Schools, clubs and hobbyists who teach robotics want a small humanoid robot that stands on a desk, greets people and can be taken apart in class. A specialist maker will sell it through education dealers. They need to change a damaged arm or leg themselves with hand tools and without soldering. The design is published, so owners must be able to have spares made by local workshops.

The robot nods, waves, squats, offers both hands, and steps on the spot with each foot in turn. Each hand carries a light bag or sign hung on it; it need not pick things up. The figure should look friendly and slender, with its workings covered. It will be knocked over indoors, so eyes, switches and stop must not take the blow.

A stop within easy reach cuts all drive power while the computer stays on. Releasing it must not start any movement, and pressing it must not tip the robot.

This is a premium teaching product: cost matters less than repair and good behaviour. The maker is a small robot workshop with no budget for moulds or dies. One fitter builds each robot at a bench.

| Target or limit | Value |
|---|---|
| Yearly volume | 100 |
| Height to the crown | 550 mm |
| Storage space (height × width × depth) | 620 × 350 × 140 mm |
| Mass | at most 2.7 kg |
| Load hung on each hand | 50 g |
| Desk slope, fore and aft | 10° |
| Battery voltage, as stocked by dealers | 11.1 V |
| Running time at 30 W average | 0.5 h |
| Charger | 19 V, plug 5.5 × 2.1 mm |
| Computer, for existing lessons | 65 × 30 mm board, holes 58 × 23 mm, 40-pin header |

# The design

**Getting onto one foot**

The step is the hardest movement, so it sets the legs. To lift a foot, the robot must bring its weight over the other sole while both soles stay flat. With roll at the hips only, the standing leg stays upright and the torso has to lean far out to the side. With roll at hip and ankle, the legs sway like a parallelogram. The two roll axes are 212 mm apart, so 20° moves the hips by 212 × sin 20° = 73 mm. The legs lag behind, but the centre of mass still comes close to the ankle, which is 58.5 mm from the middle.

Each leg therefore gets hip roll, hip pitch, knee, ankle pitch and ankle roll. An arm needs shoulder pitch and roll, elbow and wrist, and the head needs a nod. That makes 19 axes.

I budget 2.1 kg, but my tally of the pieces comes to about 2.4 kg, so I size on 23.6 N. On one foot, with the hip bent 35°, the knee lies 77 × sin 35° = 44 mm ahead of the hip. About 21 N rests above it: 0.93 N·m. The hip roll carries everything but its own leg, about 19.5 N, with its centre 67 mm inboard once the free leg trails by 20°: 1.3 N·m before the torso leans. I choose a leg servo of 0.98 N·m rated and 2.45 N·m at stall. The hip exceeds its rating briefly during an upright step. To stay on one foot the robot leans and puts an arm out, which I estimate brings the hip down to about 0.84 N·m.

At the ankle, roll can use no more torque than tips the sole: 23.6 N × 21 mm = 0.5 N·m. The smaller arm servo, 0.48 N·m rated and 1.2 at stall, gives that, just past its rating.

An arm held level with its load asks 0.05 × 9.81 × 0.266 = 0.13 N·m for the load, and about 0.4 with its own weight. A gripping hand would add a 43 g servo some 220 mm out, another 0.09 N·m, and use up the rating. The brief asks only for hung loads, so the claw is rigid and works as a hook.

**Slender joints**

Every joint is a serial-bus servo with a horn on one end of its shaft and a free idler on the other, so the next link can be held on both sides. Catalogue servos of these torques measure 26 mm or more over horn and idler. I want 21 mm, which makes the elbow 33 mm over its caps instead of 38. Two types, eleven arm and eight leg servos, are ordered to that outline. This is the largest supply risk in the design, and samples must confirm torque and end float.

No screw draws a fork shut on horn and idler. The slot is 21.04 mm, the horn alone locates it, and the idler's 0.3 mm of float takes up the error.

Two joints can't be held that simply. At shoulder pitch the arm is overhung, and the roll servo can put 1.2 N·m crossways on the horn. A turned hub on that horn therefore runs in a 20 × 32 × 7 ball bearing between the chest plates. At the ankle, a roll servo stacked under the pitch servo would put at least 11 + 10 = 21 mm between the axes. I stand it behind the shin instead, 41 mm back, and the axes are 12 mm apart. The foot hangs on its horn at the heel and on a 4 mm pivot in the toe cap.

**Bones and skin**

Printed shells could carry the load, but then a limb falls apart when it is opened. I use an aluminium skeleton inside the shells. Apart from claws, shoes and the shins' seats for the ankle stops, they carry no joint load, so a limb still holds together with its covers off.

At 100 a year with no dies, most bones are laser-cut 2 mm 5052-H32, bent at a 2 mm radius. The forearm spar is weakest at the wrist servo's upper screws, whose countersinks leave about 13 mm of a flat 20 × 2 mm web to take the wrist's stall: 1200 / (13 × 2² / 6) = 138 MPa, against about 190 at yield. The same sheet fails at the hip. The strap that carries a leg has 11 mm of metal left beside its tapped holes. Hip pitch at stall would put 2450 / (11 × 2² / 6) = 334 MPa into 2 mm sheet. Milled from 6061-T6 and 4 mm thick, it sees 84 MPa. It is also one piece with the fork round the roll servo.

The trunk is two sandwiches on a 20 mm square tube. Servos lie between front and rear plates, which are bolted and dowelled to the tube. Each plate has a round hole for its lower dowel and a slot for the upper one, so any plate fits any spine.

The shells are powder-printed PA12, painted. On head, chest, pelvis and limbs they part into front and rear halves, which draw off over the bones. Walls are 1.8 mm at partings and seats. Between them they are 1.4 mm in head, chest, hip covers and feet, and 1.2 mm in waist, pelvis and limbs. Eyes and mouth are dark resin inlays. The caps over the joint screws are turned, and their own M3 stems keep the forks centred on the shafts.

For falls, the whole face lies behind the head's front edge and two ribs guard the main switch. The stop button sits in a dish in the crown, above the soles, so a push goes straight down into the feet.

**Power and leads**

The 11.1 V, 1.5 Ah pack holds 16.7 Wh. All servos at stall would draw (8 × 2.7 + 11 × 1.3) × 12.6 / 12 = 38 A from a full pack, more than the 35 it allows. Its plug is a 30 A type; I expect the pack to sag enough to stay under that, which is to be tested. The sum still breaks both limits, so before release the servos' current limits must come down, or plug and pack must grow. The plug bears only 15 A for long, so the main fuse is a 15 A type; all servos at rated torque draw 0.4 × 35.9 = 14 A. Boards and brakes come on top, so whether that fuse lasts through the steps is to be tested. One long daisy chain would put that current through 3 A servo plugs. I run seven fused branches from a power board instead, and fork them so that no servo plug carries more than 2.8 A.

The stop button opens one of two transistors in series, with no logic between. It also clears a latch that only the computer can set again, so releasing it starts nothing.

Leads hang in free loops behind shoulder, elbow, hip and ankle; at the knee they bow inside the shin. The legs' feeds run down inside the spine to sockets in the back of the pelvis.

**Building and repairing it**

The fitter draws the legs' feeds through the bare spine, then closes the pelvis sandwich, slides on the waist rings and closes the chest sandwich. Head carrier and shoulder brackets follow. Legs and arms are built aside and slid on from outside. Boards, battery and the shells of trunk and head come last. A leg unplugs from outside. An arm unplugs at the power board, so the chest's rear must come off first.

**Check against the brief**

- Height: met, 550 mm to the crown, with the stop button below it.
- Storage: met as drawn, 550 × 314 × 123 mm of 620 × 350 × 140. The covers still to come at the back have 17 mm of depth to keep within.
- Mass: met on paper without brakes, 2.1 kg budgeted and about 2.4 tallied of 2.7 allowed. That leaves some 0.3 kg for ten brakes and the covers at the back; to be weighed with them.
- Hung load: about 0.4 of 0.48 N·m rated; to be tested.
- Slope: with the centre of mass at an estimated 265 mm, 10° moves it 265 × tan 10° = 47 mm, and the heel reaches 60. To be tested.
- Movements: the axes allow all of them; stepping is to be tested with the brakes' weight, because hip roll passes its rating and the knee comes close. If leaning and a shallower crouch don't keep both within it, the legs need stronger servos.
- Running time: missed. 16.7 / 30 = 0.56 h would empty the pack; drawn to the usual 80 %, it lasts 0.44 h. A pack of 15 / 0.8 / 11.1 = 1.7 Ah that fits the battery guard must be found; to be tested with the brakes.
- Voltage, charger and computer: met, with an 11.1 V pack, a 19 V socket 5.5 × 2.1 and a 65 × 30 mm board with 40 pins on holes 58 × 23. Whether dealers stock the pack with its balancing board, thermistor and XT30 (2+2) plug is to be asked. The charging socket is in the chest's side, so it also charges lying on its back.
- Stop: power and restart as asked, to be tested; tipping missed, as the legs go limp. With brakes, a push on the crown is to be tested on one foot too, where the head leans out past the sole and the arms still drop.
- Limb exchange: met with hand tools and no soldering.
- Falls: met on paper for a square blow on the crown. A stop button that is level with the crown only when pressed would stand 3 mm proud and take it; this one is 10 mm high on a seat 11 mm down, so it lies 11 - 10 = 1 mm under the crown. Whether a flat hand still presses it home, 4 mm down, is to be tested. The rest is to be tested too; the thin skins are one doubt.
- Covered workings: missed at the back, where lead loops and the ankle roll servos show. Fabric sleeves must hide the loops and printed hoods the servos, without hindering the joints; their shapes have to be worked out round the moving shin and heel lug.
- Volume: every made piece suits 100 a year without moulds or dies.
- Local spares: met for the made pieces except the power board, whose circuit and layout must still be drawn; missed for the servos, which only their maker can supply. Will the buyer accept spares from stock, or thicker joints round catalogue servos?
- Cost: not costed, and the one fitter's hours at the bench aren't worked out. Servos made to order will weigh on it.

There are no brakes, so the robot sags when power goes. Hard stops at the ankles, 37° in pitch and 22° in roll, let it rest in a crouch. They don't keep a limp body from tipping over first, forward or sideways: all five joints of each leg need brakes that close without power and slip under a firm hand. Their size has to be worked out; they add mass, which may take the knee past its rating, and draw current while open. Only the controller keeps a hanging claw off the thigh.

The model below has neither the brakes nor the covers at the back yet, nor the power board's circuit. These, the larger pack, the servos' current limits and the answer on spare servos hold up its release.

design.py (build123d, millimetres) builds the pieces and their assembly, and ends with product, the parts list, where each made piece names the folder of its shop programs. Its other words: bodies: what moves as one, the first standing still; joins: how the copies of a body hold; joints: a tree, each at 0 in the pose drawn; cables: drawn only; order: each copy with the way it comes from, and how far; show: about six seconds of the product at work; yearly: how many are made in a year; spec: the ratings, loads, sizes and flows of such a product; drives: what moves each axis; tools: tool points with their payload; balances: it walks, flies, swims or balances. Part 1 of 4:

FILE: design.py
"""A 550 mm humanoid with 19 bus servos: an aluminium skeleton inside faceted, printed shells."""

import math
from functools import cache

from build123d import *


# The robot's left is +x and it looks toward -y. A limb's pieces are drawn for the left side, about the axis that

# ---- Axes
NECK_Z = 432
SHOULDER_X, SHOULDER_Z = 94, 397
ARM_OUT = 11.5  # the hanging arm stands out by this angle
UPPER_ARM = 86
FOREARM, WRIST_IN, WRIST_TURN = 112.7, 9.4, 6.5  # the forearm leans back in toward the wrist
HIP_X, HIP_Z, HIP_TILT = 47, 230, 12
HIP_DROP, HIP_OUT, HIP_AHEAD = 30, 8, 6.5  # from the roll axis to the pitch axis
THIGH, KNEE_OUT = 77, 3.5
SHIN = 93
ELBOW_BEND, KNEE_BEND = 110, 110
ROLL_DROP, ROLL_BACK = 12, 41  # the ankle's roll axis lies under its pitch axis, and the roll servo stands behind the shin
LEG_SWAY = 20  # hip and ankle roll by this much to bring the weight over one foot

# ---- Servos: low-profile serial-bus units with a horn at one end of the shaft and an idler disc at the other
# The slim joints leave 21 over horn and idler. Catalogue servos of this torque are 26 or more, so these are ordered to this outline from a servo maker.
CASE_T = 20  # along the shaft
SPAN = 21  # over horn and idler
HORN_D, HORN_T, HORN_PCD, SHAFT_D, SHAFT_TAP = 18, 4.6, 14, 6, 6
HORN_PIN, HORN_PIN_HOLE = 2.5, 2.53  # two plain holes lie between the horn's four tapped ones
ARM_W, ARM_NOSE, ARM_TAIL, ARM_ROWS = 20, 13, 25, (15, 22)  # rows: tapped holes in the sides, from the shaft
LEG_W, LEG_NOSE, LEG_TAIL, LEG_ROWS = 22, 11, 29, (19, 26)
ROW_HALF, TAP_DEEP = 5.5, 4.8
END_HOLES = [(-6.5, 22.5), (6.5, 22.5)]  # tapped holes in a leg servo's shaft faces
ARM_EDGE_R, LEG_EDGE_R = 0.5, 1.5  # the cases' long edges
CASE_SCREWS = [(x, z) for x in (-7.3, 7.3) for z in (-6, 10.3)]
CASE_SEAM, ARM_SEAM, ARM_SEAM_SCREW = 12, 18, (0, 14.2)  # where the gear case ends, and where the arm servo's motor cover begins
SOCKET_Y, SOCKET_L, SOCKET_W, SOCKET_DEEP, PLUG_L = 2.8, 9.5, 3.8, 5, 6.5  # two sockets in the tail for the JST EHR-3 plug

# ---- Skeleton of 2 mm aluminium sheet
SHEET, BEND_R = 2, 2
CHEEK_R = 10.5
# No screw draws a fork shut. Its slot is made to the servo: milled, or set on a gauge block after bending. The horn's chamfer leads it on,
# the horn alone locates it along the shaft, and the idler's end float of 0.3 takes up what slot and servo are off.
FORK_PLAY = 0.04
FORK = SPAN + FORK_PLAY
YOKE_W = FORK + 2 * SHEET
PILOT = 3.1  # a cheek is centred by an M3 screw, or a cap's stem, in the end of the shaft
ARM_YOKE, LEG_YOKE = 15.5, ROLL_DROP + 6  # from the axis to a yoke's web
WRIST_EAR = 3  # the wrist's cheeks stand this much higher; longer ones would meet the brake's punch
ANKLE_EAR, ANKLE_EAR_W, ANKLE_STOP = (14, 1.3), 9, 37  # middle of an ear's round end; it meets its seat in the shin at this angle
EAR_UNDER, EAR_NOTCH = 0.8, 2  # the ears' lower edge, which clears the toe cap as the foot rolls; the notch behind the rear ear, for the shin's hem
# The foot hangs on the roll servo's horn at the heel and on a pivot in the toe cap. Places count from the pitch axis
PIVOT_Y, PIVOT_LUG_Y, PIVOT_LUG_R, PIVOT_BOSS = -17.5, -16, 5.25, (12, 10)  # the boss's face, the lug's front face
PIVOT_SHOULDER, PIVOT_HEAD, PIVOT_THREAD, PIVOT_NECK, PIVOT_RELIEF, PIVOT_INSERT_L = (4, 6), (7, 3), (3, 7), (2.2, 1.5), (3.8, 1), 6  # shoulder screw 4 x 6, M3: diameters and lengths
BUSH, BUSH_FLANGE, BUSH_GRIP, BUSH_PLAY, BUSH_LEAD_IN = (5.5, 4), (9.5, 0.75), 0.05, 0.06, 0.5  # flanged plain bush 4 x 5.5 x 4; its oversize, and its play once it is pressed in
HEEL_LUG_Y = ROLL_BACK + SPAN / 2
HEEL_LUG_L, HEEL_LUG_HOLES = 12.8, [(-5.5, 8), (5.5, 8)]  # from the horn's face
ROLL_STOP, ROLL_LEDGE, ROLL_SHOULDER = LEG_SWAY + 2, 6, 14.5  # the yoke's tails lie this much over the roll axis, and meet the heel lug's shoulders at this angle
ROLL_SHIM_T = 0.5  # on each side of the roll servo
YOKE_HOLES = [(0, -5), (0, 5)]
M2_CLEAR, M2_SINK, M25_CLEAR, M3_CLEAR = 2.2, 4.5, 2.7, 3.4
TAPPING_CLEAR, TAPPING_PILOT, TAPPING_HEAD = 2.5, 1.7, 4.8
INSERT_M2, INSERT_M3, CLINCH_HOLE = 3, 4, 4.2
UPPER_ARM_POSTS, UPPER_ARM_FOLD = [(3.5, -27), (3.5, -43)], (-58, -32)
SHIM_T = 1  # between the elbow servo and the upper arm's front flange
FOREARM_POSTS, FOREARM_FOLD, FOREARM_BELLY = [(0, -33), (-4, -68)], (-44, -17), (-14, -54)
THIGH_POSTS, THIGH_FOLD = [(-4.5, -38.5), (8, -38.5)], (-61.5, -15.5)
RIB = 5  # flat of the low flanges that stiffen a spar beside its servos
SHIN_POSTS, SHIN_FOLD = [(0, -28), (0, -46)], (-71, -20)
HIP_FOLD, STRAP_T, STRAP_W, STRAP_WAIST = (-8, 6.5), 4, 15, -20
STRAP_Y, STRAP_SCREWS = HIP_AHEAD + YOKE_W / 2, [(x, z) for x in (-4.5, 4.5) for z in (-4.5, 3)]
STRAP_OUT, COVER_SEAT = HIP_OUT + STRAP_W / 2, 2  # from the roll axis to the strap's outer face; what its screws hold of the hip cover
# Every way of a lead is open to an edge, or wide enough for its plug.
LEAD_D, LEAD_SLIT, LEAD_NOTCH = 1.5, 2.5, 5.5  # a bus lead is 4.5 x 1.5
# An arm's lead is tied between two jaws on the lead guide and two on the shoulder collar; from one to the other it hangs free
JAW_GAP, JAW_T, JAW_L, JAW_HIGH = 5, 2, 8, 3.2
CLIP_HALF = JAW_GAP / 2 + JAW_T
GUIDE_X, GUIDE_PITCH, GUIDE_FOOT, GUIDE_FLOOR, GUIDE_MOUTH = 39, 13, (7, 20), 30, 62
GUIDE_ARM = [(42, 18), (49, 21), (56, 26.5), (62.5, 26.5), (68, 19), (70.2, 19), (70.2, 22), (65, GUIDE_FLOOR), (53, GUIDE_FLOOR), (38, 20), (38, 18)]
COLLAR_CLIP, COLLAR_CLIP_BACK, COLLAR_WINDOW = (-20, 26), -21.8, 13.5  # from the roll axis: floor and mouth; it clears the chest's side by 1
UPPER_ARM_LEADS, THIGH_LEADS, SHIN_NOTCH = [(-7, -35), (-8, -51)], (-19.5, -22), (14, -23.5)
SHIN_LEAD = (-7, -44)  # where the roll servo's lead leaves the shin's back
BRACKET_WEB, BRACKET_LOW, BRACKET_HIGH = 32, -9, 4  # from the roll axis: web, and the ends of the two flanges
BRACKET_IN = ARM_W / 2 + 0.1  # its long flanges are drawn onto the servo's case
GUARD_SCREWS = [(-2, -5.5), (-2, 5.5)]
SPINE, SPINE_WALL, SPINE_R, SPINE_LOW, SPINE_HIGH = 20, 2, 0.5, 244, 351
PELVIS_BOLTS, CHEST_BOLTS = (249, 257), (331, 345)
SPINE_ROW = 6  # bolts and dowels stand close to the tube's side walls, which bear the clamping; the legs' leads pass between them
SPINE_PIN, PIN_SEAT, PIN_HOLE = 3, 2.98, 3.03  # dowels ISO 2338, tight in the spine and sliding in the plates
PIN_SLOT_L, PIN_SLOT_W = 4, 3.05  # a plate takes its upper dowel in a slot, which leaves the dowels' distance free
PELVIS_POSTS = [(-30, 258), (30, 258)]
CHEST_POSTS = [(-37.5, 414.6), (37.5, 414.6), (-42, 331), (42, 331)]
PITCH_X = 34.5  # middle of a shoulder pitch servo
BEARING_BORE, BEARING_D, BEARING_W, BEARING_X = 20, 32, 7, 50  # ball bearing 6804
HUB_X = PITCH_X + SPAN / 2
HUB_L = SHOULDER_X - BRACKET_WEB - SHEET - HUB_X
HUB_SEAT, MOUNT_SEAT = BEARING_BORE + 0.01, BEARING_D - 0.02  # k5 and N7 seats of the 6804
HUB_COLLAR, HUB_BORE, HUB_LEAD_IN = 23, 9.5, 0.5
HUB_PIN_L, HUB_PIN_SEAT, HUB_PIN_DEEP = 6, 2.48, 3.5
MOUNT_D, MOUNT_T, MOUNT_LIP, MOUNT_FOOT, MOUNT_ROWS, MOUNT_TAP, MOUNT_LEAD_IN = 40, 9, 29, 38, (-25, -33), 7.5, 0.4
HEEL = 60  # heel and toe bear a slope of 12 degrees
SOLE = [(-2.5, -63), (18, -59.5), (25, -44), (17, 26), (14, HEEL), (-13, HEEL), (-22.4, 30), (-14.4, -42)]
SOLE_RIB_Y = 19
SOLE_SCREWS = [(-3, -40), (15, -40), (-15, SOLE_RIB_Y), (12, SOLE_RIB_Y)]
SOLE_WINDOWS = [((1, -3), 16, 30, 4), ((3, -50), 8, 12, 3)]
PAD_WINDOWS = [((2, -10), 20, 46, 4), ((-1.5, 35), 18, 20, 4)]
PAD_T, PAD_HOLE, PAD_HEEL_HOLE, SOLE_R = 2, 6, 7.5, 3
SEAT_MARGIN = 3.5  # sheet beyond the last row of a servo's screws
# A flange narrows under its cheek, so that the servo's tail can swing past.
UPPER_ARM_NECK = [(-8, 0), (-8, -6.8), (-2.5, -16)]
FOREARM_NECK = [(-7, 0), (-7, -7.8), (-3.5, -13)]
SHIN_NECK = [(6, 0), (6, -8.6), (4, -12), (4, -48)]
CHEST_PLATE_HEM, CHEST_PLATE_TOP = (47, 324.5), [(35, 421), (31, 415), (10, 415), (10, 422.4), (5, 422.4), (5, 425.6)]
DUCT_WINDOW = (17, 340), 11, 20, 4  # middle, width, height, corner
CHEST_WINDOWS = [((0, 376), 44, 42, 5), DUCT_WINDOW, ((-17, 340), 11, 20, 4), *[((x, 344.5), 18, 13, 4) for x in (-37, 37)]]
PELVIS_PLATE_TOP, PELVIS_WINDOW = [(30, 250.5), (36.5, 254.5), (36.5, 264), (22, 264), (12, 261.5)], ((0, 235), 26, 10)

# ---- Caps: diameter, height and edge
SHOULDER_CAP, HIP_CAP, ELBOW_CAP = (23.5, 9, 1.5), (24.5, 4, 1.3), (20, 4, 1)
KNEE_CAP, KNEECAP = (23, 8.5, 4.5), (31.5, 8.5, 2)
HUB_CAP, HUB_CAP_FLANGE = (14, 5.2, 0.6), (19.5, 1.4)
STEM_D, STEM_PITCH, STEM_L, STEM_PLAIN, STEM_TIP, CAP_BEVEL = 3, 0.5, 6.5, 1, 0.35, 0.3  # a stem M3, plain for its first millimetre; the edge of the seat
KNEECAP_UP, KNEECAP_DRILL, KNEECAP_TAP, KNEECAP_BOSS = 1, 6.8, 4.8, (14, 6)

# ---- Shells. A table lists the corners between which the facets run.
WALL, THICK_SKIN, THIN_SKIN = 1.8, 1.4, 1.2
LIP, LIP_PLAY = 1.5, 0.2  # tongue between two halves
PLAY, INLAY_PLAY = 0.3, 0.25  # round what a shell closes on, and round a glued inlay
POST_D, SLEEVE_D, BIG_POST_D, BIG_SLEEVE_D, BIG_HEAD = 5.5, 7.2, 8, 9, 6.2
SHELL_SCREW_L, SHELL_SCREW_GRIP = 12, 6.5  # M3 screws of head, chest and pelvis
LIMB_SCREW_L, LIMB_TIP_ROOM = 9.5, 0.6  # tapping screws of the limbs' shells
THIGH_GRIP = 2.5  # under a screw's head; more than a wall, because the thigh's front slopes in over the tip


def both_sides(corners):
    return corners + [(-x, y, z) for x, y, z in corners if x]


def front_and_back(corners):
    return corners + [(x, -y, z) for x, y, z in corners if y]


HEAD_FRONT, HEAD_LOW, HEAD_TOP, HEAD_PARTING = -50, 7.4, 118, 8  # heights from the neck's axis
HEAD_OCTAGON = [(37.3, 13.2), (50.4, 25.3), (50.4, 101.9), (37.3, 114.5)]
HEAD = both_sides(front_and_back([(x, HEAD_FRONT, z) for x, z in HEAD_OCTAGON] + [
    (45.8, -41, HEAD_LOW), (53.9, -41, 16.5), (53.9, -41, 108.7), (45.8, -41, HEAD_TOP), (56.5, 0, 65)]))
HEAD_GROOVE, HEAD_GROOVE_ENDS = 1, [(27.5, 32.3), (31, 35.8), (30, 90.8), (27, 93.6)]
HEAD_POSTS = [(-42, 24), (42, 24), (-42, 102), (42, 102)]
LUG_T = 4
FACE_Z, FACE_R, FACE_BACK, FACE_SCREW_R = 62.7, 41.5, -40.5, 46  # the whole face lies behind the head's front, which takes a fall
FACE_EAR_R, FACE_EAR_T, FACE_EAR_ROOT = 3.8, 3, 26
NOSE, EYE_SLOPE = (0, -47.8, -10.2), 0.075  # from the middle of the face
FACE = both_sides([NOSE, (0, -43.9, 42), (42, -40.75, 42), (42, -44.15, -3.6), (27.7, -45.6, -16), (42, -41.5, -22),
                   (27.7, -42.3, -42), (0, -45, -42), (42, -39, -42), (42, -39, 42)])
BROW = both_sides([(0, -47.8, 23.2), (33, -45.4, 29.8), (0, -44.8, 42), (33, -43.2, 42), (0, -42, 21.4), (33, -41, 28), (33, -41, 42)])
MUZZLE = both_sides([(0, -49.5, -10.2), (0, -46.8, -0.5), (27.7, -47.2, -16), (27.7, -45, -13), (27.7, -42.8, -42), (0, -45.4, -42), (0, -42.5, -0.5), (27.7, -42.5, -13)])
CHEEK = [(27.7, -47.2, -16), (42, -45.8, -3.6), (27.7, -45, -13), (42, -43.4, -0.8), (42, -41.8, -24), (27.7, -42.8, -42), (27.7, -42.5, -13)]
EYE_X, EYE_Z, EYE_D, EYE_T, EYE_SUNK = 21.7, 9, 27.5, 1.2, 1
MOUTH, MOUTH_W, MOUTH_FLOOR, MOUTH_T = [(-8.6, -18), (0, -21.8), (8.6, -18)], 3.2, -46.2, 2.2
EYE_ARCH = [(0, 4.3), (7.8, -1), (7.5, -2.2), (6.2, -2.2), (0, 0.7)]  # half of it, from the crown round the tip
CHIN_PANEL = [(27, -10), (18, -3.4)], [(26.2, -10.2), (17.7, -4.1)]  # outer and inner edge of its groove, down the chin
CHIN_SLOT, CHIN_SLOT_SIZE, CHIN_PINHOLE, CHIN_PINHOLE_D = (-0.5, -6.6), (11.5, 2), (10.8, -6.6), 1.8
NECK_CHEEK_T, NECK_CHEEK_SEAT = 7, 4
NECK_OPENING = (-14, 17)
SPEAKER_D, SPEAKER_Y, MIC_D, MIC_AT, CARRIER_T = 28, -24, 6, (21, -33), 3
AUDIO, AUDIO_AT, AUDIO_HOLES, AUDIO_SEAT = (20, 30), (-27, -22), [(0, -11.5), (0, 11.5)], 6.5

CHEST_BACK = 46
CHEST = both_sides([(0, -43, 393.1), (34.3, -41.2, 390.2), (41.5, -40.8, 344.8), (0, -43, 349.6), (28.4, -27, 418), (0, -28, 418),
                    (0, -31.2, 320.2), (52, CHEST_BACK, 402), (58, CHEST_BACK, 362), (47, CHEST_BACK, 336), (28.4, 28, 418), (0, 31.2, 320.2)]
                   + front_and_back([(70.3, -21, 419.7), (71.3, -22, 363.3), (53.6, -22, 310.1), (36.8, -6, 431.4), (70.2, -9, 424.3)]))
CHEST_HEM, CHEST_HEM_SLOPE = 320.2, 0.188  # the lower edge rises to the middle
NECK_SCOOP = [(-28.4, 417.6), (28.4, 417.6), (38, 433), (-38, 433)]
NECK_SEAT = both_sides(front_and_back([(27, -23, 416), (22, -13.5, 421)]))
NECK_FLARE = [(22.4, 0.5, 416), (22.4, 20, 416), (29, 0.5, 416), (29, 20, 416), (34, 0.5, 426), (34, 10, 426), (22.4, 2, 432.8), (22.4, 10, 432.8)]
STROKES = [[(-12.3, 379.8), (-11.1, 375), (-5.7, 373.8), (3, 376.4), (9.4, 377.4), (9.4, 380.4), (5.2, 382.3), (-1.5, 379.8)],
           [(-20.2, 364.7), (-17.8, 359.9), (2, 361.6), (18.5, 360.8), (16.7, 365.2), (11.8, 367.7), (10, 365.9), (-14, 363.9)]]
STROKE_BACKING = (-23, 21), (357, 385)
STROKE_FACE, STROKE_FLOOR, STROKE_NARROWS = -43.2, -40, (0.9, 0.4)
SHOULDER_COLLAR_R, SHOULDER_COLLAR = 17.3, (-25.6, -22.6, -16.5)  # from the roll axis: disc's two faces, end of the pads
COLLAR_SEAT = 14

WAIST_Z, WAIST_H = 294.8, 24.4  # where the two rings meet; height of a barrel
WAIST = both_sides(front_and_back([(16.4, -16, 0), (22.8, -7, 0), (9.5, -23, 8), (27.2, -7, 10), (27.2, -7, 19.5), (16.4, -19.5, WAIST_H), (24, -7, WAIST_H)]))
PELVIS_DIP, PELVIS_SLOPE = 265.4, 0.302  # the upper edge falls to the middle
CROTCH_TOP = front_and_back([(0, -29, 249), (18.1, -25, 242.2), (22.5, -15, 238.4)])
WING = CROTCH_TOP + front_and_back([(0, -28, PELVIS_DIP), (58.1, -13.9, 264.2), (50.7, -14.7, PELVIS_DIP + 50.7 * PELVIS_SLOPE), (0, -15, 238.4)])
CROTCH = both_sides(CROTCH_TOP + front_and_back([(12, -20.6, 215.9), (11.4, -14, 207.1), (0, -15, 258)]))

GUARD = front_and_back([(-8.6, -23, 14.8), (5.5, -23, 15), (14, -23, 6.6), (13.5, -23, -6.2), (-12, -16, 21.2), (7.7, -15, 25), (23.4, -19.6, 12.4),
                        (29.5, -20.4, -15.2), (27, -20.6, -16.4), (-8, -21.5, 12), (11, -22, -6.5)])
UPPER_ARM_SKIN = front_and_back([(-7.7, -14.4, -8), (14, -14.4, -8), (14.4, -15.6, -18), (-10, -15.8, -19.6), (-13.7, -9, -20.5), (-18.8, -11.5, -46),
                                 (1, -18.7, -48), (20, -12.5, -46.4)]) + [
    (-12, -14.6, -68), (12, -14.6, -68), (-10.2, -11.8, -71), (10.2, -11.8, -71),
    (-14.4, -7.5, -75.5), (14, -7.5, -75.5), (-11, 15, -76.5), (11, 15, -76.5), (-14.2, 10, -77), (14, 10, -77)]
FOREARM_SKIN = [(-14.4, -4.8, -10), (14.4, -4.8, -10), (0, -16.6, -31.4), (-19.8, -8.4, -30.1), (17.6, -9, -31.6), (-6.6, -16.8, -95.4), (-19.7, -11.6, -93.9),
                (4.9, -11.8, -96.7), (-14.6, 11.5, -11), (14.6, 11.5, -11), (-10.5, 14.8, -14), (10.5, 14.8, -14), (0, 19, -31.4), (-19.8, 11.5, -30.1),
                (17.6, 11.5, -31.6), (-7.4, 18, -95.3), (-19.7, 13.8, -93.9), (4.9, 13.8, -96.7)]
PALM = both_sides(front_and_back([(9.8, -12.8, -ARM_YOKE), (19.2, -9, -ARM_YOKE), (1.5, -10.5, -30), (11, -7, -30.2), (20, -8, -18)]))
WRIST_LUG = [(13.2, 10.6, 3), (13.2, 13.5, 3), (16, 10.6, 3), (16, 13, 3), (19.8, 10.6, -2), (19.8, 12.5, -2), (13.2, 5, -18), (13.2, 11, -18), (18.8, 5, -18), (18.8, 9, -18)]
# Each finger runs through stations: outer corner, inner corner, half thickness.
FINGER = [((19.3, -16.6), (9, -29), 8), ((29.2, -41.3), (16.4, -41), 6.5), ((18.8, -62.8), (13.2, -57.2), 5), ((6.4, -68.9), (5.4, -67.7), 1.8)]
CLAW_RIB = 8  # holds the inserts
FINGER_GROOVE, FINGER_ROOT = 0.5, ((9.5, -31.5), (21, -18.5))  # a seam runs round each finger's root
HIP_COVER = [(-6.6, -15, 15.7), (0.8, -15, 20.2), (5.8, -14.8, 19.4), (20.5, -12.5, 10.9), (24.2, -12.5, -11.4), (13.5, -17, 7.8), (13.5, -17, -5.1), (6, -15.5, -11.2), (-3, -15.8, 11.5),
             (-6.6, 17, 15.7), (0.8, 17, 20.2), (5.8, 16.8, 19.4), (20.5, 14.5, 10.9), (24.2, 16, -12.6), (13.5, 19, 7.8), (13.5, 19, -5.1), (6, 17.5, -12.6), (-3, 17.8, 11.5)]
COVER_POCKETS = [(-9.4, -4.5), (4.5, 20)]
THIGH_SKIN = [(-15.6, -10, 13.3), (15.6, -10, 15), (3.9, -23.5, -29.6), (-31.3, -4.3, -13.2), (28.9, -3.7, -9.5), (-5.8, -21, -58), (12.6, -21, -58),
              (-11.9, -19.1, -72), (19.6, -17.6, -70), (-21, 1, 13.3), (-21, 8, 13.3), (15.8, 6, 14.6), (-15.8, 26.5, 2), (15.8, 26.5, 2), (3.9, 29, -29.6),
              (-31.3, 10, -13.2), (28.9, 10, -9.5), (-8.5, 13.6, -56.5), (15.5, 13.6, -56.5), (-12.6, 3.1, -71.5), (19.4, 3.1, -71.5)]
SHIN_SKIN = [(-15.3, -18.5, -6.4), (16, -17.6, -6.4), (1.2, -22, -16), (1.5, -23, -31), (-20.2, -14.8, -33.9), (-23, -3, -26.4), (-23, 5, -26.4), (19.7, -14.4, -25.6),
             (1, -19.5, -82.7), (-14, -14.2, -79), (12.6, -14.1, -78.5), (-15.6, 3.7, -6.4), (16, 3.7, -6.4), (19.7, 8, -25.6), (-11, 16.8, -25), (11, 16.8, -25),
             (0, 21.5, -32), (-13.6, 13.2, -79), (12.6, 13.2, -78.5), (0, 13.3, -80)]
# The heights between which the halves of a shell have their tongue
HEAD_TONGUE, CHEST_TONGUE, PELVIS_TONGUE = (0, 120), (300, 415), (250, 290)
UPPER_ARM_TONGUE, FOREARM_TONGUE, THIGH_TONGUE, SHIN_TONGUE = (-62, -24), (-82, -24), (-58, 0), (-60, -20)
THIGH_PARTING, HIP_FORK_ROOM, THIGH_SWING_R = 2, (-7.6, 30), 19.2
GUARD_FACE, GUARD_BEVEL = 23, 1.8
GUARD_POCKET = 1.5  # from here outward its roof is hollow underneath
GUARD_ROOM, GUARD_ROOF = [(0, 16), (13, 16), (35, 18.3)], [(16, 30), (16, 16.4), (6.5, 16.4)]  # what the upper arm sweeps
UPPER_ARM_RELIEF = [(11.5, -7.5), (16.5, -10.5), (16.5, -7.5)]  # with the arm rolled in, its shells draw off under the guard
KNEECAP_NOTCH = [(9, -58.5), (12, -67)]
FOOT = [(x, y, PAD_T) for x, y in SOLE] + [
    (-2, -62, 9.8), (18, -58.6, 9.4), (25.8, -44, 6), (17.4, 26, 11), (14, HEEL, 8), (-13, HEEL, 8), (-22.4, 30, 11.3), (-14.8, -42, 6.6),
    (5.4, -29, 24.4), (-15.9, -20, 24.6), (20.7, -20, 24.6), (-17.5, 12, 24), (16, 12, 24)]
TOE_CAP_END, PIVOT_NICHE, SHOE_RIM, SHOE_OPENING, HEEL_NOTCH, SOLE_RIB = -19.5, 9, 15, 13.2, 6.5, 11  # the shoe is low and open behind its toe cap

# ---- Electrics
FOAM, FOAM_X = (12, 34, 1.4), 29  # 2 thick, squeezed by the battery
BATTERY, BATTERY_Z, TRAY_WALL, TRAY_SCREW_X, TRAY_SCREW_Z = (70, 22, 34), 370, 1.6, 43, 358
BATTERY_ROOM, BATTERY_NOTCH = (73, 35.6), (-6, 14)  # for the largest pack; its leads leave one end, between these heights
END_FOAM = (30, 18, BATTERY_ROOM[0] - BATTERY[0])  # 4.5 thick; it takes up what a pack is shorter than its room
XT30, XT30_L, XT30_Y, XT30_PITCH = (15.5, 6), 13, 4, 5  # XT30 (2+2): section, length of a half, and where the board's wires enter
BOARD_L, BOARD_W, BOARD_T, BOARD_R, BOARD_Z = 74, 54, 1.6, 3, 352.5
BOARD_HOLES = [(x, y) for x in (-33.5, 33.5) for y in (-23, 3)]
BUS_ROW, BUS_SOCKETS = 19, {"arm": 29.9, "hip": 20.2, "knee": 10.5}
BOARD_SOCKETS = {"chest": (0, BUS_ROW), "battery": (-15, -12.5), "thermistor": (-20.5, -12.5), "back": (-19, -23), "stop": (-24, 5.2), "computer": (23, -23),
                 **{f"{side} {branch}": (-s * x, BUS_ROW) for side, s in (("left", 1), ("right", -1)) for branch, x in BUS_SOCKETS.items()}}
BUS_MATED, SMALL_MATED = 17.5, 10  # how high the mated plugs stand on the board
WIRE_PITCH, WIRE_HOLE = 7.2, 3  # the battery's wires are soldered in from below
COMPUTER_L, COMPUTER_W, COMPUTER_Z = 65, 30, 399
COMPUTER_HOLES = [(x, y) for x in (-29, 29) for y in (-11.5, 11.5)]  # Raspberry Pi Zero pattern
HEADER, HEADER_Y, HEADER_BASE, HEADER_PINS, HEADER_PLUG = (50.8, 5), 11.5, 2.5, (48.9, 3.2, 6), 14  # 2 x 20 pins
HEADER_PITCH = 2.54
# The header has the Raspberry Pi's pinout. Its pins for each harness, in the order of the wires:
BOARD_PINS = (2, 6, 8, 10, 11, 13, 15, 16, 18, 22)  # from pins 1 to 10 of the power board's socket
SENSOR_PINS, AUDIO_PINS = (17, 25, 5, 3), ((4, 14, 5, 3), (12, 35, 38, 40))
SENSOR_L, SENSOR_W, SENSOR_Z, SENSOR_HOLES = 25, 15, 398, [(-9.5, 4), (9.5, 4)]
STANDOFF_L = 8
SHIELD_Y, SHIELD_T, SHIELD_COLLAR = 14.2, 1, 6.4
DUCT_END, DUCT_BORE = -12.5, (8.4, 13, 2.5)
MAIN_AT, MAIN_CUT = (-44, 370), (19.2, 13)
FENDER, FENDER_PITCH, FENDER_HIGH = (2, 24), 21.4, 6.5  # ribs beside the main switch, higher than its rocker
# The stop button stands in a dish in the crown, and lies under its rim even when it isn't pressed. It is pushed straight down, over the soles, and fingers get all round it.
STOP_Y, STOP_D, STOP_HEAD, STOP_HIGH, STOP_STROKE = 14, 12, 18, 10, 3
STOP_Z = HEAD_TOP - 1 - STOP_HIGH  # 1 under the crown, which takes a square blow
DISH_R, DISH_FLOOR_R, DISH_DEEP, STOP_BOSS = 26, 23, 14, 15
STOP_PANEL = STOP_Z - (HEAD_TOP - DISH_DEEP - WALL)
JACK_AT, JACK_D, JACK_NICHE, JACK_BOSS = (53, 35, 350), 8, 13.6, 19  # sunk in the chest's side, so that it can be charged lying on its back
VENTS, VENT_L, VENT_W = [(x, z) for x in range(-18, 19, 6) for z in (348, 394)], 13, 2.5
# Each leg plugs into a Micro-Fit+ 3.0 socket with 2 x 3 pins, which stands out of a flat panel in the back of the pelvis.
LEG_SOCKET, LEG_SOCKET_L, LEG_SOCKET_OUT, LEG_SOCKET_ROWS, LEG_SOCKET_AT = (9.9, 6.9), 16.9, 5, 3, (7.5, 233)
LEG_PLUG_L, LEG_PLUG_NOSE = 14, (8.7, 5.7, 6.2)
PANEL_Y, PANEL_HALF, PANEL_LOW, PANEL_TOP = 16, 24, 219.5, 242.5
# Where a bus branch forks: in the chest, between the collar's jaws, in the spine, in the thigh and in the shin. Each place is the end that is nearer its link's origin.
SPLICE_D, SPLICE_L = 4.8, 8
CHEST_SPLICE, ARM_SPLICE, HIP_SPLICE, KNEE_SPLICE = (0, SOCKET_Y, 393), (COLLAR_CLIP[0] + SPLICE_D / 2 + 0.05, 16.5, 0), (3.2, 4, 275), (0.8, 17.5, -27)
ANKLE_SPLICE = (SHIN_LEAD[0], 0, -31)
TRAY_FLANGE, TRAY_WINDOW, TRAY_WINDOW_PITCH = 3, (26, 22, 4), 32

# ---- Where the links stand
CUT = Mode.SUBTRACT
UP = (Align.CENTER, Align.CENTER, Align.MIN)
DOWN = (Align.CENTER, Align.CENTER, Align.MAX)


def facing(origin, z_dir, x_dir=None):
    """A place whose z points along z_dir."""
    return Plane(origin, x_dir=x_dir or ((0, 1, 0) if abs(Vector(z_dir).X) > 0.9 else (1, 0, 0)), z_dir=z_dir).location


def point(place, *xyz):
    return (place * Pos(*xyz)).position


def way(place, *xyz):
    return point(place, *xyz) - place.position


AT_NECK = Pos(0, 0, NECK_Z)
AT_SHOULDER = Pos(SHOULDER_X, 0, SHOULDER_Z)
AT_UPPER_ARM = AT_SHOULDER * Rot(0, -ARM_OUT, 0)
TO_ELBOW = Pos(0, (FORK - ARM_W) / 2, -UPPER_ARM)
AT_ELBOW = AT_UPPER_ARM * TO_ELBOW
TO_WRIST = Pos(-WRIST_IN, 0, -FOREARM) * Rot(0, WRIST_TURN, 0)
AT_WRIST = AT_ELBOW * TO_WRIST
AT_HIP = Pos(HIP_X, 0, HIP_Z)
AT_THIGH = AT_HIP * Pos(HIP_OUT, -HIP_AHEAD, -HIP_DROP)
TO_KNEE = Pos(KNEE_OUT, 0, -THIGH)
AT_KNEE = AT_THIGH * TO_KNEE
TO_ANKLE = Pos(0, 0, -SHIN)
AT_ANKLE = AT_KNEE * TO_ANKLE
AT_FOOT = Pos(AT_ANKLE.position.X, 0, 0)
ANKLE_Z = AT_ANKLE.position.Z
TO_ROLL = Pos(0, ROLL_BACK, -ROLL_DROP) * Rot(0, 0, 90)  # shaft from front to back, tail upward
AT_ROLL = AT_ANKLE * TO_ROLL
ROLL_Z = AT_ROLL.position.Z
FLIPPED = Rot(180, 0, 0)
CROSSWISE = facing((0, 0, 0), (-1, 0, 0))  # shaft from front to back, tail inward
AT_NECK_SERVO = AT_NECK * FLIPPED
AT_PITCH_SERVO = Pos(PITCH_X, 0, SHOULDER_Z) * FLIPPED
AT_HIP_SERVO = AT_HIP * Rot(0, HIP_TILT, 0) * CROSSWISE
HORN_HOLES = [(u * HORN_PCD / 8**0.5, v * HORN_PCD / 8**0.5) for u in (-1, 1) for v in (-1, 1)]
HORN_PINS = [(-HORN_PCD / 2, 0), (HORN_PCD / 2, 0)]


def side_holes(servo, rows):
    """The tapped holes in the side of a servo that stands at that place, as (x, z)."""
    return [(p.X, p.Z) for p in (point(servo, x, 0, z) for x in (-ROW_HALF, ROW_HALF) for z in rows)]


def mirrored_points(points):
    return points + [(-x, z) for x, z in reversed(points) if x]


def spine_holes(heights, s):
    """The bolts (1) stand on one diagonal, the dowels (-1) on the other."""
    return [(-s * SPINE_ROW, heights[0]), (s * SPINE_ROW, heights[1])]


CHEST_SERVO_HOLES = side_holes(AT_NECK_SERVO, ARM_ROWS) + mirrored_points(side_holes(AT_PITCH_SERVO, ARM_ROWS))
MOUNT_HOLES = mirrored_points([(BEARING_X + MOUNT_T / 2, SHOULDER_Z + z) for z in MOUNT_ROWS])
HIP_SERVO_HOLES = [(p.X, p.Z) for p in (point(AT_HIP_SERVO, 0, y, z) for y, z in END_HOLES)]


# ---- Bodies that the pieces are built from
def across(y):
    """The sketch plane at y, with the piece's own x and z; it extrudes toward the front."""
    return Plane.XZ.offset(-y)


def block(x, y, z):
    """A box between two values each of x, y and z."""
    return Solid.make_box(abs(x[1] - x[0]), abs(y[1] - y[0]), abs(z[1] - z[0]), Plane((min(x), min(y), min(z))))


def rods(d, points, y0, y1):
    """Round bars along y, through points (x, z)."""
    return [Solid.make_cylinder(d / 2, abs(y1 - y0), Plane((x, min(y0, y1), z), z_dir=(0, 1, 0))) for x, z in points]


def drum(r, x0, x1, y=0, z=0):
    """A round bar along x."""
    return Solid.make_cylinder(r, x1 - x0, Plane((x0, y, z), z_dir=(1, 0, 0)))


def prism_y(outline, y0, y1):
    return Solid.extrude(Face(Wire.make_polygon([(x, y0, z) for x, z in outline])), (0, y1 - y0, 0))


def prism_x(outline, x0, x1):
    return Solid.extrude(Face(Wire.make_polygon([(x0, y, z) for y, z in outline])), (x1 - x0, 0, 0))


def sunk_holes(places, thick=SHEET):
    """Countersunk holes for M2 through the sheet, at places on its face."""
    sink = (M2_SINK - M2_CLEAR) / 2
    with BuildPart() as hole:
        Cylinder(M2_CLEAR / 2, thick, align=DOWN)
        Cone(M2_CLEAR / 2, M2_SINK / 2, sink, align=DOWN)
    return [hole.part.moved(place) for place in places]


def on_y(points, y, toward):
    """Places on the plane at y that face toward -1 (the front) or 1 (the back)."""
    return [facing((x, y, z), (0, toward, 0)) for x, z in points]


def on_cheeks(x, sides=(-1, 1)):
    """Places of the horn screws on the faces at -x and x."""
    return [facing((s * x, y, z), (s, 0, 0)) for s in sides for y, z in HORN_HOLES]


@cache
def convex(corners, wall):
    with BuildPart() as body:
        ConvexPolyhedron(corners)
        if wall:
            for facet in [Plane(face) for face in body.faces()]:
                split(bisect_by=facet.offset(-wall), keep=Keep.BOTTOM)
    return body.part


def faceted(corners, wall=0):
    """The convex body between corners; with wall, the room inside it."""
    return convex(tuple(corners), wall)


def shell_room(body, thin, parting, *seats):
    """The room in a shell whose wall is thin, and keeps its full thickness beside the parting and in the blocks seats. body(wall): the room within an even wall."""
    with BuildPart() as room:
        add(body(thin))
        add([block((-99, 99), (parting - 3, parting + 4), (-500, 500)), *seats], mode=CUT)
        add(body(WALL))
    return room.part


def half_shell(skin, room, parting, half, lip):
    """The front (-1) or rear (1) half of a hollow skin. Between the heights lip, a tongue on the front half stands in a rebate of the rear one."""
    rim = section(skin, across(parting), mode=Mode.PRIVATE).faces().sort_by(SortBy.AREA)[-1]
    rim = Face(rim.outer_wire().offset_2d(-WALL / 2 + half * LIP_PLAY / 2, kind=Kind.INTERSECTION))
    step = PLAY * (half > 0)
    with BuildPart() as tongue:
        extrude(rim, amount=LIP + step, dir=(0, 1, 0))
        add(block((-99, 99), (-99, 99), (lip[0] - step, lip[1] + step)), mode=Mode.INTERSECT)
        if half < 0:
            extrude(section(room, across(parting), mode=Mode.PRIVATE), amount=LIP, dir=(0, 1, 0), mode=CUT)
    with BuildPart() as shell:
        add(skin)
        add(room, mode=CUT)
        split(bisect_by=across(parting), keep=Keep.TOP if half < 0 else Keep.BOTTOM)
        add(tongue.part, mode=Mode.ADD if half < 0 else CUT)
    return shell.part


def inside(skin, solids):
    """Posts, cut off where they meet the skin."""
    with BuildPart() as posts:
        add(solids)
        add(skin, mode=Mode.INTERSECT)
    return posts.part


def limb_half(corners, parting, half, lip, posts, web, spar=None, grip=WALL):
    """Half a limb's shell. Tapping screws from behind clamp the spar's web, whose front face lies at y = web, between the posts of the two halves.
    spar: room that it takes from the front wall; grip: what a screw holds of the rear post."""
    skin, head = faceted(corners), web + SHEET + grip
    with BuildPart() as shell:
        add(half_shell(skin, shell_room(lambda wall: faceted(corners, wall), THIN_SKIN, parting), parting, half, lip))
        if half < 0:
            if spar:
                add(spar, mode=CUT)
            add(inside(skin, rods(POST_D, posts, -40, web)))
            add(rods(TAPPING_PILOT, posts, head - LIMB_SCREW_L - LIMB_TIP_ROOM, web), mode=CUT)
        else:
            add(inside(skin, rods(SLEEVE_D, posts, web + SHEET, 40)))
            add(rods(TAPPING_CLEAR, posts, web + SHEET, 40), mode=CUT)
            add(rods(TAPPING_HEAD, posts, head, 40), mode=CUT)
    return shell.part


def trunk_half(skin, room, parting, half, lip, posts):
    """Half a shell of head, chest or pelvis. posts: x, z, the y at which the front post with its insert ends, and the y at which the rear one begins."""
    with BuildPart() as shell:
        add(half_shell(skin, room, parting, half, lip))
        for x, z, front, rear in posts:
            if half < 0:
                add(inside(skin, rods(BIG_POST_D, [(x, z)], -60, front)))
                add(rods(INSERT_M3, [(x, z)], front - 7, front), mode=CUT)
            else:
                add(inside(skin, rods(BIG_SLEEVE_D, [(x, z)], rear, 60)))
                add(rods(M3_CLEAR, [(x, z)], rear, 60), mode=CUT)
                add(rods(BIG_HEAD, [(x, z)], front + SHELL_SCREW_GRIP, 60), mode=CUT)
    return shell.part


def folds(plane, inner, length):
    """The two bends of a channel. On plane, the web's inner face lies on the x axis and the flanges rise toward +y, inner apart."""
    with BuildPart() as bends:
        with BuildSketch(plane):
            with Locations((inner / 2 - BEND_R, BEND_R)):
                Circle(BEND_R + SHEET)
                Circle(BEND_R, mode=CUT)
                Rectangle(10, 10, align=(Align.MIN, Align.MAX), mode=Mode.INTERSECT)
            mirror(about=Plane.YZ)
        extrude(amount=length)
    return bends.part


def fold(y, z, width):
    """One bend across x, from a web that runs back from y, with its underside at z, up into a lug."""
    with BuildPart() as bend:
        with BuildSketch(Plane.YZ):
            with Locations((y, z + SHEET + BEND_R)):
                Circle(BEND_R + SHEET)
                Circle(BEND_R, mode=CUT)
                Rectangle(10, 10, align=(Align.MAX, Align.MAX), mode=Mode.INTERSECT)
        extrude(amount=width / 2, both=True)
    return bend.part

def mirrored(left):
    with BuildPart() as right:
        add(left)
        mirror(about=Plane.YZ, mode=Mode.REPLACE)
    return right.part


# ---- Skeleton
FLAT = FORK / 2 - BEND_R  # half the flat of a channel's web


def ankle_ears():
    with BuildSketch() as ears:
        with Locations((0, ANKLE_EAR[1])):
            SlotCenterToCenter(2 * ANKLE_EAR[0], ANKLE_EAR_W)
    return ears.sketch


def yoke(depth, ear=0):
    """A U whose cheeks take a servo's horn and idler; its web lies depth below the axis."""
    with BuildPart() as part:
        with BuildSketch(Plane.YZ.offset(FORK / 2)):
            with Locations((0, ear)):
                Circle(CHEEK_R)
                Rectangle(2 * CHEEK_R, depth + ear - BEND_R, align=(Align.CENTER, Align.MAX))
            Circle(PILOT / 2, mode=CUT)
        extrude(amount=SHEET)
        mirror(about=Plane.YZ)
        add(folds(Plane((0, CHEEK_R, -depth), (1, 0, 0), (0, -1, 0)), FORK, 2 * CHEEK_R))
        with BuildSketch(Plane.XY.offset(-depth)):
            Rectangle(2 * FLAT, 2 * CHEEK_R)
            with Locations(*YOKE_HOLES):
                Circle(M3_CLEAR / 2, mode=CUT)
        extrude(amount=-SHEET)
        add(sunk_holes(on_cheeks(YOKE_W / 2)), mode=CUT)
    return part.part


def make_neck_yoke():
    return yoke(ARM_YOKE)


def make_wrist_yoke():
    return yoke(ARM_YOKE, WRIST_EAR)


ROLL_HOLES = [(ROLL_BACK + y, z - ROLL_DROP) for y, z in side_holes(Pos(), ARM_ROWS)]
ROLL_SHIM_H, ROLL_SHIM_Z = ARM_ROWS[1] - ARM_ROWS[0] + 2 * SEAT_MARGIN, sum(ARM_ROWS) / 2


def on_roll_servo(s):
    """Places of the roll servo's screws on one cheek of the leg yoke."""
    return [facing((s * YOKE_W / 2, y, z), (s, 0, 0)) for y, z in ROLL_HOLES]


def make_leg_yoke():
    """The ankle's cross, drawn about the pitch axis. Its cheeks take the pitch servo's horn and idler, have an ear before and behind the axis,
    and run back to the sides of the roll servo. A lug in front takes the bush of the toe's pivot. All but the cheeks"""
    low, ledge, top = BEND_R - LEG_YOKE, ROLL_LEDGE - ROLL_DROP, ARM_ROWS[1] + SEAT_MARGIN - ROLL_DROP
    notch, seat, end = ANKLE_EAR[0] + ANKLE_EAR_W / 2 + EAR_NOTCH, ROLL_BACK - ROW_HALF - SEAT_MARGIN, HEEL_LUG_Y + SHEET
    root = PIVOT_LUG_Y + SHEET + BEND_R
    with BuildPart() as part:
        with BuildSketch(Plane.YZ.offset(FORK / 2)) as cheek:
            add(ankle_ears())
            with Locations((0, EAR_UNDER)):
                Rectangle(2 * notch, ANKLE_EAR_W, align=(Align.CENTER, Align.MAX), mode=CUT)
            Circle(CHEEK_R)
            Polygon((-CHEEK_R, EAR_UNDER), (-CHEEK_R, low), (CHEEK_R, low), (seat, ledge), (end, ledge), (end, top), (seat, top), (notch, EAR_UNDER), align=None)
            fillet(cheek.vertices().filter_by(lambda v: abs(v.Y - EAR_UNDER) < 0.01), 0.8)
            fillet(cheek.vertices().filter_by(lambda v: abs(v.Y - top) < 0.01), 3)
            Circle(PILOT / 2, mode=CUT)
        extrude(amount=SHEET)
        mirror(about=Plane.YZ)
        add(folds(Plane((0, CHEEK_R, -LEG_YOKE), (1, 0, 0), (0, -1, 0)), FORK, 2 * CHEEK_R))
        with BuildSketch(Plane.XY.offset(-LEG_YOKE)):
            Rectangle(2 * FLAT, 2 * CHEEK_R)
            Rectangle(2 * PIVOT_LUG_R, -root, align=(Align.CENTER, Align.MAX))
        extrude(amount=-SHEET)
        add(fold(root, -LEG_YOKE - SHEET, 2 * PIVOT_LUG_R))
        with BuildSketch(across(PIVOT_LUG_Y)):
            with Locations((0, -ROLL_DROP)):
                Circle(PIVOT_LUG_R)
                Rectangle(2 * PIVOT_LUG_R, 2 * PIVOT_LUG_R, align=(Align.CENTER, Align.MAX), mode=CUT)
                Rectangle(2 * PIVOT_LUG_R, -ROLL_DROP - low, align=(Align.CENTER, Align.MAX))
                Circle(BUSH[0] / 2, mode=CUT)
        extrude(amount=-SHEET)
        add(sunk_holes(on_cheeks(YOKE_W / 2) + on_roll_servo(-1) + on_roll_servo(1)), mode=CUT)
    return part.part


def make_ankle_shim():
    with BuildPart() as part:
        with BuildSketch():
            RectangleRounded(2 * (ROW_HALF + SEAT_MARGIN), ROLL_SHIM_H, 3)
            with GridLocations(2 * ROW_HALF, ARM_ROWS[1] - ARM_ROWS[0], 2, 2):
                Circle(TAPPING_CLEAR / 2, mode=CUT)
        extrude(amount=ROLL_SHIM_T)
    return part.part


HEEL_LUG_LOW = PAD_T + SHEET - ROLL_Z


def make_heel_lug():
    """An angle from the roll servo's horn down to the sole plate; its shoulders are the hard stops. Drawn about the roll axis, on the horn's face"""
    root, low, stop = SHEET + BEND_R, HEEL_LUG_LOW + SHEET + BEND_R, math.radians(ROLL_STOP)
    crest = ROLL_LEDGE / math.cos(stop)
    tip = crest - ROLL_SHOULDER * math.tan(stop)
    with BuildPart() as part:
        with BuildSketch(across(0)):
            Circle(CHEEK_R)
            Rectangle(2 * CHEEK_R, 2 * CHEEK_R, align=(Align.CENTER, Align.MAX), mode=CUT)
            Polygon(*mirrored_points([(CHEEK_R, low), (CHEEK_R, low + 2), (ROLL_SHOULDER, tip - 3), (ROLL_SHOULDER, tip), (0, crest)]), align=None)
            Circle(PILOT / 2, mode=CUT)
        extrude(amount=-SHEET)
        add(fold(root, HEEL_LUG_LOW, 2 * CHEEK_R))
        with BuildSketch(Plane.XY.offset(HEEL_LUG_LOW)) as base:
            with Locations((0, root)):
                Rectangle(2 * CHEEK_R, HEEL_LUG_L - root, align=(Align.CENTER, Align.MIN))
            fillet(base.vertices().group_by(Axis.Y)[-1], 2)
            with Locations(*HEEL_LUG_HOLES):
                Circle(CLINCH_HOLE / 2, mode=CUT)
        extrude(amount=SHEET)
        add(sunk_holes(on_y(HORN_HOLES, SHEET, 1)), mode=CUT)
    return part.part


def make_shoulder_bracket():
    """Holds the roll servo between its flanges and is screwed to the shoulder hub; drawn about the roll axis."""
    root = -BRACKET_WEB + BEND_R
    with BuildPart() as part:
        with BuildSketch(Plane.YZ.offset(-BRACKET_WEB)):
            Rectangle(CASE_T, 2 * (BRACKET_IN - BEND_R))
            Circle(HUB_BORE / 2, mode=CUT)
            with Locations(*HORN_HOLES):
                Circle(M2_CLEAR / 2, mode=CUT)
        extrude(amount=-SHEET)
        add(folds(Plane((-BRACKET_WEB, -CASE_T / 2, 0), (0, 0, 1), (0, 1, 0)), 2 * BRACKET_IN, CASE_T))
        for s, end in ((1, BRACKET_HIGH), (-1, BRACKET_LOW)):
            with BuildSketch(Plane.XY.offset(s * BRACKET_IN)) as flange:
                with Locations((root, 0)):
                    Rectangle(end - root, CASE_T, align=(Align.MIN, Align.CENTER))
                fillet(flange.vertices().group_by(Axis.X)[-1], 2)
                with Locations(*[(-ARM_ROWS[1], y) for y in (-ROW_HALF, ROW_HALF)]):
                    Circle(M2_CLEAR / 2, mode=CUT)
            extrude(amount=s * SHEET)
            add(sunk_holes([facing((-ARM_ROWS[0], y, s * (BRACKET_IN + SHEET)), (0, 0, s)) for y in (-ROW_HALF, ROW_HALF)]), mode=CUT)
        add(sunk_holes([facing((x, y, BRACKET_IN), (0, 0, -1)) for x, y in GUARD_SCREWS]), mode=CUT)
    return part.part


ELBOW_HOLES = side_holes(TO_ELBOW, ARM_ROWS)
ELBOW_FRONT_HOLES = side_holes(TO_ELBOW, ARM_ROWS[1:])  # the other row lies in the open
ELBOW_SEAT = ROW_HALF + SEAT_MARGIN


@cache
def make_left_upper_arm_spar():
    """A channel with its web outboard: both flanges take the roll servo at one end and the elbow servo at the other, so that it can't twist."""
    low, high = UPPER_ARM_FOLD
    edge = UPPER_ARM_NECK[-1][0]
    with BuildPart() as part:
        for s, row, post_hole in ((-1, ARM_ROWS[1], POST_D + 2 * PLAY), (1, ARM_ROWS[0], TAPPING_CLEAR)):
            end = row - UPPER_ARM - SEAT_MARGIN
            with BuildSketch(across(s * FORK / 2)):
                Circle(CHEEK_R)
                Polygon((CHEEK_R, 0), *UPPER_ARM_NECK, (edge, low + 7), (-ELBOW_SEAT, low - 2), (-ELBOW_SEAT, end), (ELBOW_SEAT, end), (CHEEK_R, low - 2), align=None)
                Circle(PILOT / 2, mode=CUT)
                with Locations(*UPPER_ARM_POSTS):
                    Circle(post_hole / 2, mode=CUT)
            extrude(amount=-s * SHEET)
        add(folds(Plane((CHEEK_R + BEND_R, 0, low), (0, 1, 0), (0, 0, 1)), FORK, high - low))
        add(block((CHEEK_R + BEND_R, CHEEK_R + BEND_R + SHEET), (-FLAT, FLAT), UPPER_ARM_FOLD))
        add(sunk_holes(on_y(HORN_HOLES + ELBOW_FRONT_HOLES, -YOKE_W / 2, -1) + on_y(HORN_HOLES + ELBOW_HOLES, YOKE_W / 2, 1)), mode=CUT)
    return part.part


def make_elbow_shim():
    with BuildPart() as part:
        with BuildSketch():
            RectangleRounded(2 * ELBOW_SEAT, 2 * SEAT_MARGIN, 1)
            with GridLocations(2 * ROW_HALF, 0, 2, 1):
                Circle(TAPPING_CLEAR / 2, mode=CUT)
        extrude(amount=SHIM_T)
    return part.part


def channel_spar(web_y, fold, flange, web, posts, servo_holes):
    """A channel whose flanges take one servo's horn and idler, and whose web, at web_y, runs on to the side of the next servo."""
    s = 1 if web_y > 0 else -1
    with BuildPart() as part:
        with BuildSketch(Plane.YZ.offset(FORK / 2)):
            Circle(CHEEK_R)
            Polygon(*flange, align=None)
            Circle(PILOT / 2, mode=CUT)
        extrude(amount=SHEET)
        mirror(about=Plane.YZ)
        add(folds(Plane((0, web_y, fold[0]), (-s, 0, 0), (0, 0, 1)), FORK, fold[1] - fold[0]))
        with BuildSketch(across(web_y)):
            Polygon((FLAT, fold[0] - 2), (FLAT, fold[1]), (-FLAT, fold[1]), (-FLAT, fold[0] - 2), *web, align=None)
            with Locations(*posts):
                Circle(TAPPING_CLEAR / 2, mode=CUT)
        extrude(amount=-s * SHEET)
        add(sunk_holes(on_cheeks(YOKE_W / 2) + on_y(servo_holes, web_y + s * SHEET, s)), mode=CUT)
    return part.part


def servo_seat(servo, rows):
    """The end of a web that lies on a servo's side."""
    corners = [(-CASE_T / 2, rows[1] + 4), (-CASE_T / 2, rows[0] - SEAT_MARGIN), (CASE_T / 2, rows[0] - SEAT_MARGIN), (CASE_T / 2, rows[1] + 4)]
    return [(p.X, p.Z) for p in (point(servo, x, 0, z) for x, z in corners)]


@cache
def make_left_forearm_spar():
    back = ARM_W / 2 - BEND_R
    flange = [(back, 0), *FOREARM_NECK, (FOREARM_NECK[-1][0], FOREARM_FOLD[0]), (back, FOREARM_FOLD[0])]
    return channel_spar(ARM_W / 2, FOREARM_FOLD, flange, [FOREARM_BELLY, *servo_seat(TO_WRIST, ARM_ROWS)], FOREARM_POSTS, side_holes(TO_WRIST, ARM_ROWS))


def make_shin_spar():
    """Its flanges run on beside the ankle servo, past the first row of screws."""
    front, low, end = BEND_R - LEG_W / 2, SHIN_FOLD[0], LEG_ROWS[0] - SHIN - SEAT_MARGIN
    flange = [(front, 0), (front, low), (front + RIB, low), (front + RIB, low + 10), *reversed(SHIN_NECK)]
    return channel_spar(-LEG_W / 2, SHIN_FOLD, flange, [(-FLAT, end), (FLAT, end)], SHIN_POSTS, side_holes(TO_ANKLE, LEG_ROWS))


def make_hip_fork():
    """Takes the pitch servo between its flanges and is screwed to the hip strap; drawn about the pitch axis."""
    web_y, (low, high) = STRAP_Y - SHEET, HIP_FOLD
    with BuildPart() as part:
        with BuildSketch(Plane.YZ.offset(FORK / 2)):
            Circle(CHEEK_R)
            with Locations((0, low)):
                Rectangle(web_y - BEND_R, high - low, align=(Align.MIN, Align.MIN))
            Circle(PILOT / 2, mode=CUT)
        extrude(amount=SHEET)
        mirror(about=Plane.YZ)
        add(folds(Plane((0, web_y, low), (-1, 0, 0), (0, 0, 1)), FORK, high - low))
        add(block((-FLAT, FLAT), (web_y, STRAP_Y), HIP_FOLD))
        add(sunk_holes(on_cheeks(YOKE_W / 2) + on_y(STRAP_SCREWS, web_y, -1)), mode=CUT)
    return part.part


STRAP_BACK = YOKE_W / 2 + STRAP_T
STRAP_TAPS = [(x + HIP_OUT, z - HIP_DROP) for x, z in STRAP_SCREWS]


def strap_head():
    """The hip strap's outline round the roll axis, seen from the front."""
    with BuildSketch() as head:
        Circle(CHEEK_R)
        Rectangle(STRAP_OUT, 2 * CHEEK_R, align=(Align.MIN, Align.CENTER))
    return head.sketch


def strap_outline():
    inner, low, ear = STRAP_OUT - STRAP_W, HIP_FOLD[0] - HIP_DROP, CHEEK_R / math.sqrt(2)
    with BuildSketch() as outline:
        add(strap_head())
        Polygon((inner, low), (STRAP_OUT, low), (STRAP_OUT, 0), (-ear, -ear), (inner, STRAP_WAIST), align=None)
        fillet(outline.vertices().filter_by(lambda v: abs(v.Y - STRAP_WAIST) < 0.1), 10)
        fillet(outline.vertices().group_by(Axis.Y)[0], 1.5)
    return outline.sketch


@cache
def make_left_hip_strap():
    """A milled fork that takes the roll servo's horn and its idler, so that both bear the leg; its tail carries the hip fork. Drawn about the roll axis."""
    with BuildPart() as part:
        with BuildSketch(across(STRAP_BACK)):
            add(strap_outline())
        extrude(amount=STRAP_T)
        with BuildSketch(across(YOKE_W / 2)):
            add(strap_head())
        extrude(amount=YOKE_W)
        add(block((-20, STRAP_OUT - STRAP_T), (-FORK / 2, FORK / 2), (-20, 20)), mode=CUT)
        add(rods(PILOT, [(0, 0)], -YOKE_W / 2, 0), mode=CUT)
        add(sunk_holes(on_y(HORN_HOLES, -YOKE_W / 2, -1)) + sunk_holes(on_y(HORN_HOLES, STRAP_BACK, 1), STRAP_T + SHEET), mode=CUT)
        add(rods(2, STRAP_TAPS, YOKE_W / 2, STRAP_BACK), mode=CUT)  # M2
        add([drum(1.5, STRAP_OUT - STRAP_T, STRAP_OUT, y) for _, y in YOKE_HOLES], mode=CUT)  # M3, for the cover
    return part.part


THIGH_SERVO_HOLES = side_holes(FLIPPED, LEG_ROWS) + side_holes(TO_KNEE, LEG_ROWS)
KNEECAP_AT = (KNEE_OUT, KNEECAP_UP - THIGH)


@cache
def make_left_thigh_spar():
    """A shallow channel over the fronts of the hip pitch and knee servos; its end carries the kneecap."""
    (low, high), front, tip = THIGH_FOLD, -LEG_W / 2, -THIGH - 4
    with BuildPart() as part:
        with BuildSketch(across(front)) as plate:
            Polygon((-FLAT, high), (-FLAT, low - 2), (KNEE_OUT - FLAT, low - 6), (KNEE_OUT - FLAT, tip), (KNEE_OUT + FLAT, tip), (KNEE_OUT + FLAT, high), align=None)
            fillet(plate.vertices().group_by(Axis.Y)[0], 2)
            with Locations(*THIGH_POSTS):
                Circle(TAPPING_CLEAR / 2, mode=CUT)
        extrude(amount=SHEET)
        add(folds(Plane((0, front, low), (1, 0, 0), (0, 0, 1)), FORK + KNEE_OUT, high - low).moved(Pos(KNEE_OUT / 2, 0, 0)))
        for x in (-YOKE_W / 2, KNEE_OUT + FORK / 2):
            add(block((x, x + SHEET), (front + BEND_R, front + BEND_R + RIB), THIGH_FOLD))
        add(sunk_holes(on_y(THIGH_SERVO_HOLES, front - SHEET, -1) + on_y([KNEECAP_AT], front, 1)), mode=CUT)
    return part.part


def dowel_seats(heights):
    """A round hole on the lower dowel places a plate; a slot on the upper one, pointing at that hole, squares it."""
    lower, upper = spine_holes(heights, -1)
    slant = math.degrees(math.atan2(upper[1] - lower[1], upper[0] - lower[0]))
    with BuildSketch() as seats:
        with Locations(lower):
            Circle(PIN_HOLE / 2)
        with Locations(upper):
            SlotOverall(PIN_SLOT_L, PIN_SLOT_W, rotation=slant)
    return seats.sketch


def chest_plate(s, holes):
    """The front (-1) or rear (1) plate of the chest; holes: its own, as (diameter, points)."""
    side, edge, ledge = BEARING_X + MOUNT_T + 1, HUB_X - 0.8, SHOULDER_Z - MOUNT_D / 2 - 0.5
    with BuildPart() as part:
        with BuildSketch(across(s * ARM_W / 2)) as plate:
            Polygon(*mirrored_points([CHEST_PLATE_HEM, (side, SHOULDER_Z - MOUNT_FOOT - 2), (side, ledge), (edge, ledge),
                                      (edge, CHEST_PLATE_TOP[0][1]), *CHEST_PLATE_TOP]), align=None)
            fillet(plate.vertices(), 1.5)
            for middle, *size in CHEST_WINDOWS:
                with Locations(middle):
                    RectangleRounded(*size, mode=CUT)
            for d, points in holes + [(M3_CLEAR, MOUNT_HOLES + spine_holes(CHEST_BOLTS, 1))]:
                with Locations(*points):
                    Circle(d / 2, mode=CUT)
            add(dowel_seats(CHEST_BOLTS), mode=CUT)
        extrude(amount=-s * SHEET)
        add(sunk_holes(on_y(CHEST_SERVO_HOLES, s * (ARM_W / 2 + SHEET), s)), mode=CUT)
    return part.part


TRAY_SCREWS = [(-TRAY_SCREW_X, TRAY_SCREW_Z), (TRAY_SCREW_X, TRAY_SCREW_Z)]
FRONT_STANDOFFS = [(x, SENSOR_Z + z) for x, z in SENSOR_HOLES]
BOARD_STANDOFFS = [(x, BOARD_Z + z) for x, z in BOARD_HOLES]
GUIDE_STANDOFFS = [(GUIDE_X, SHOULDER_Z + s * GUIDE_PITCH / 2) for s in (-1, 1)]
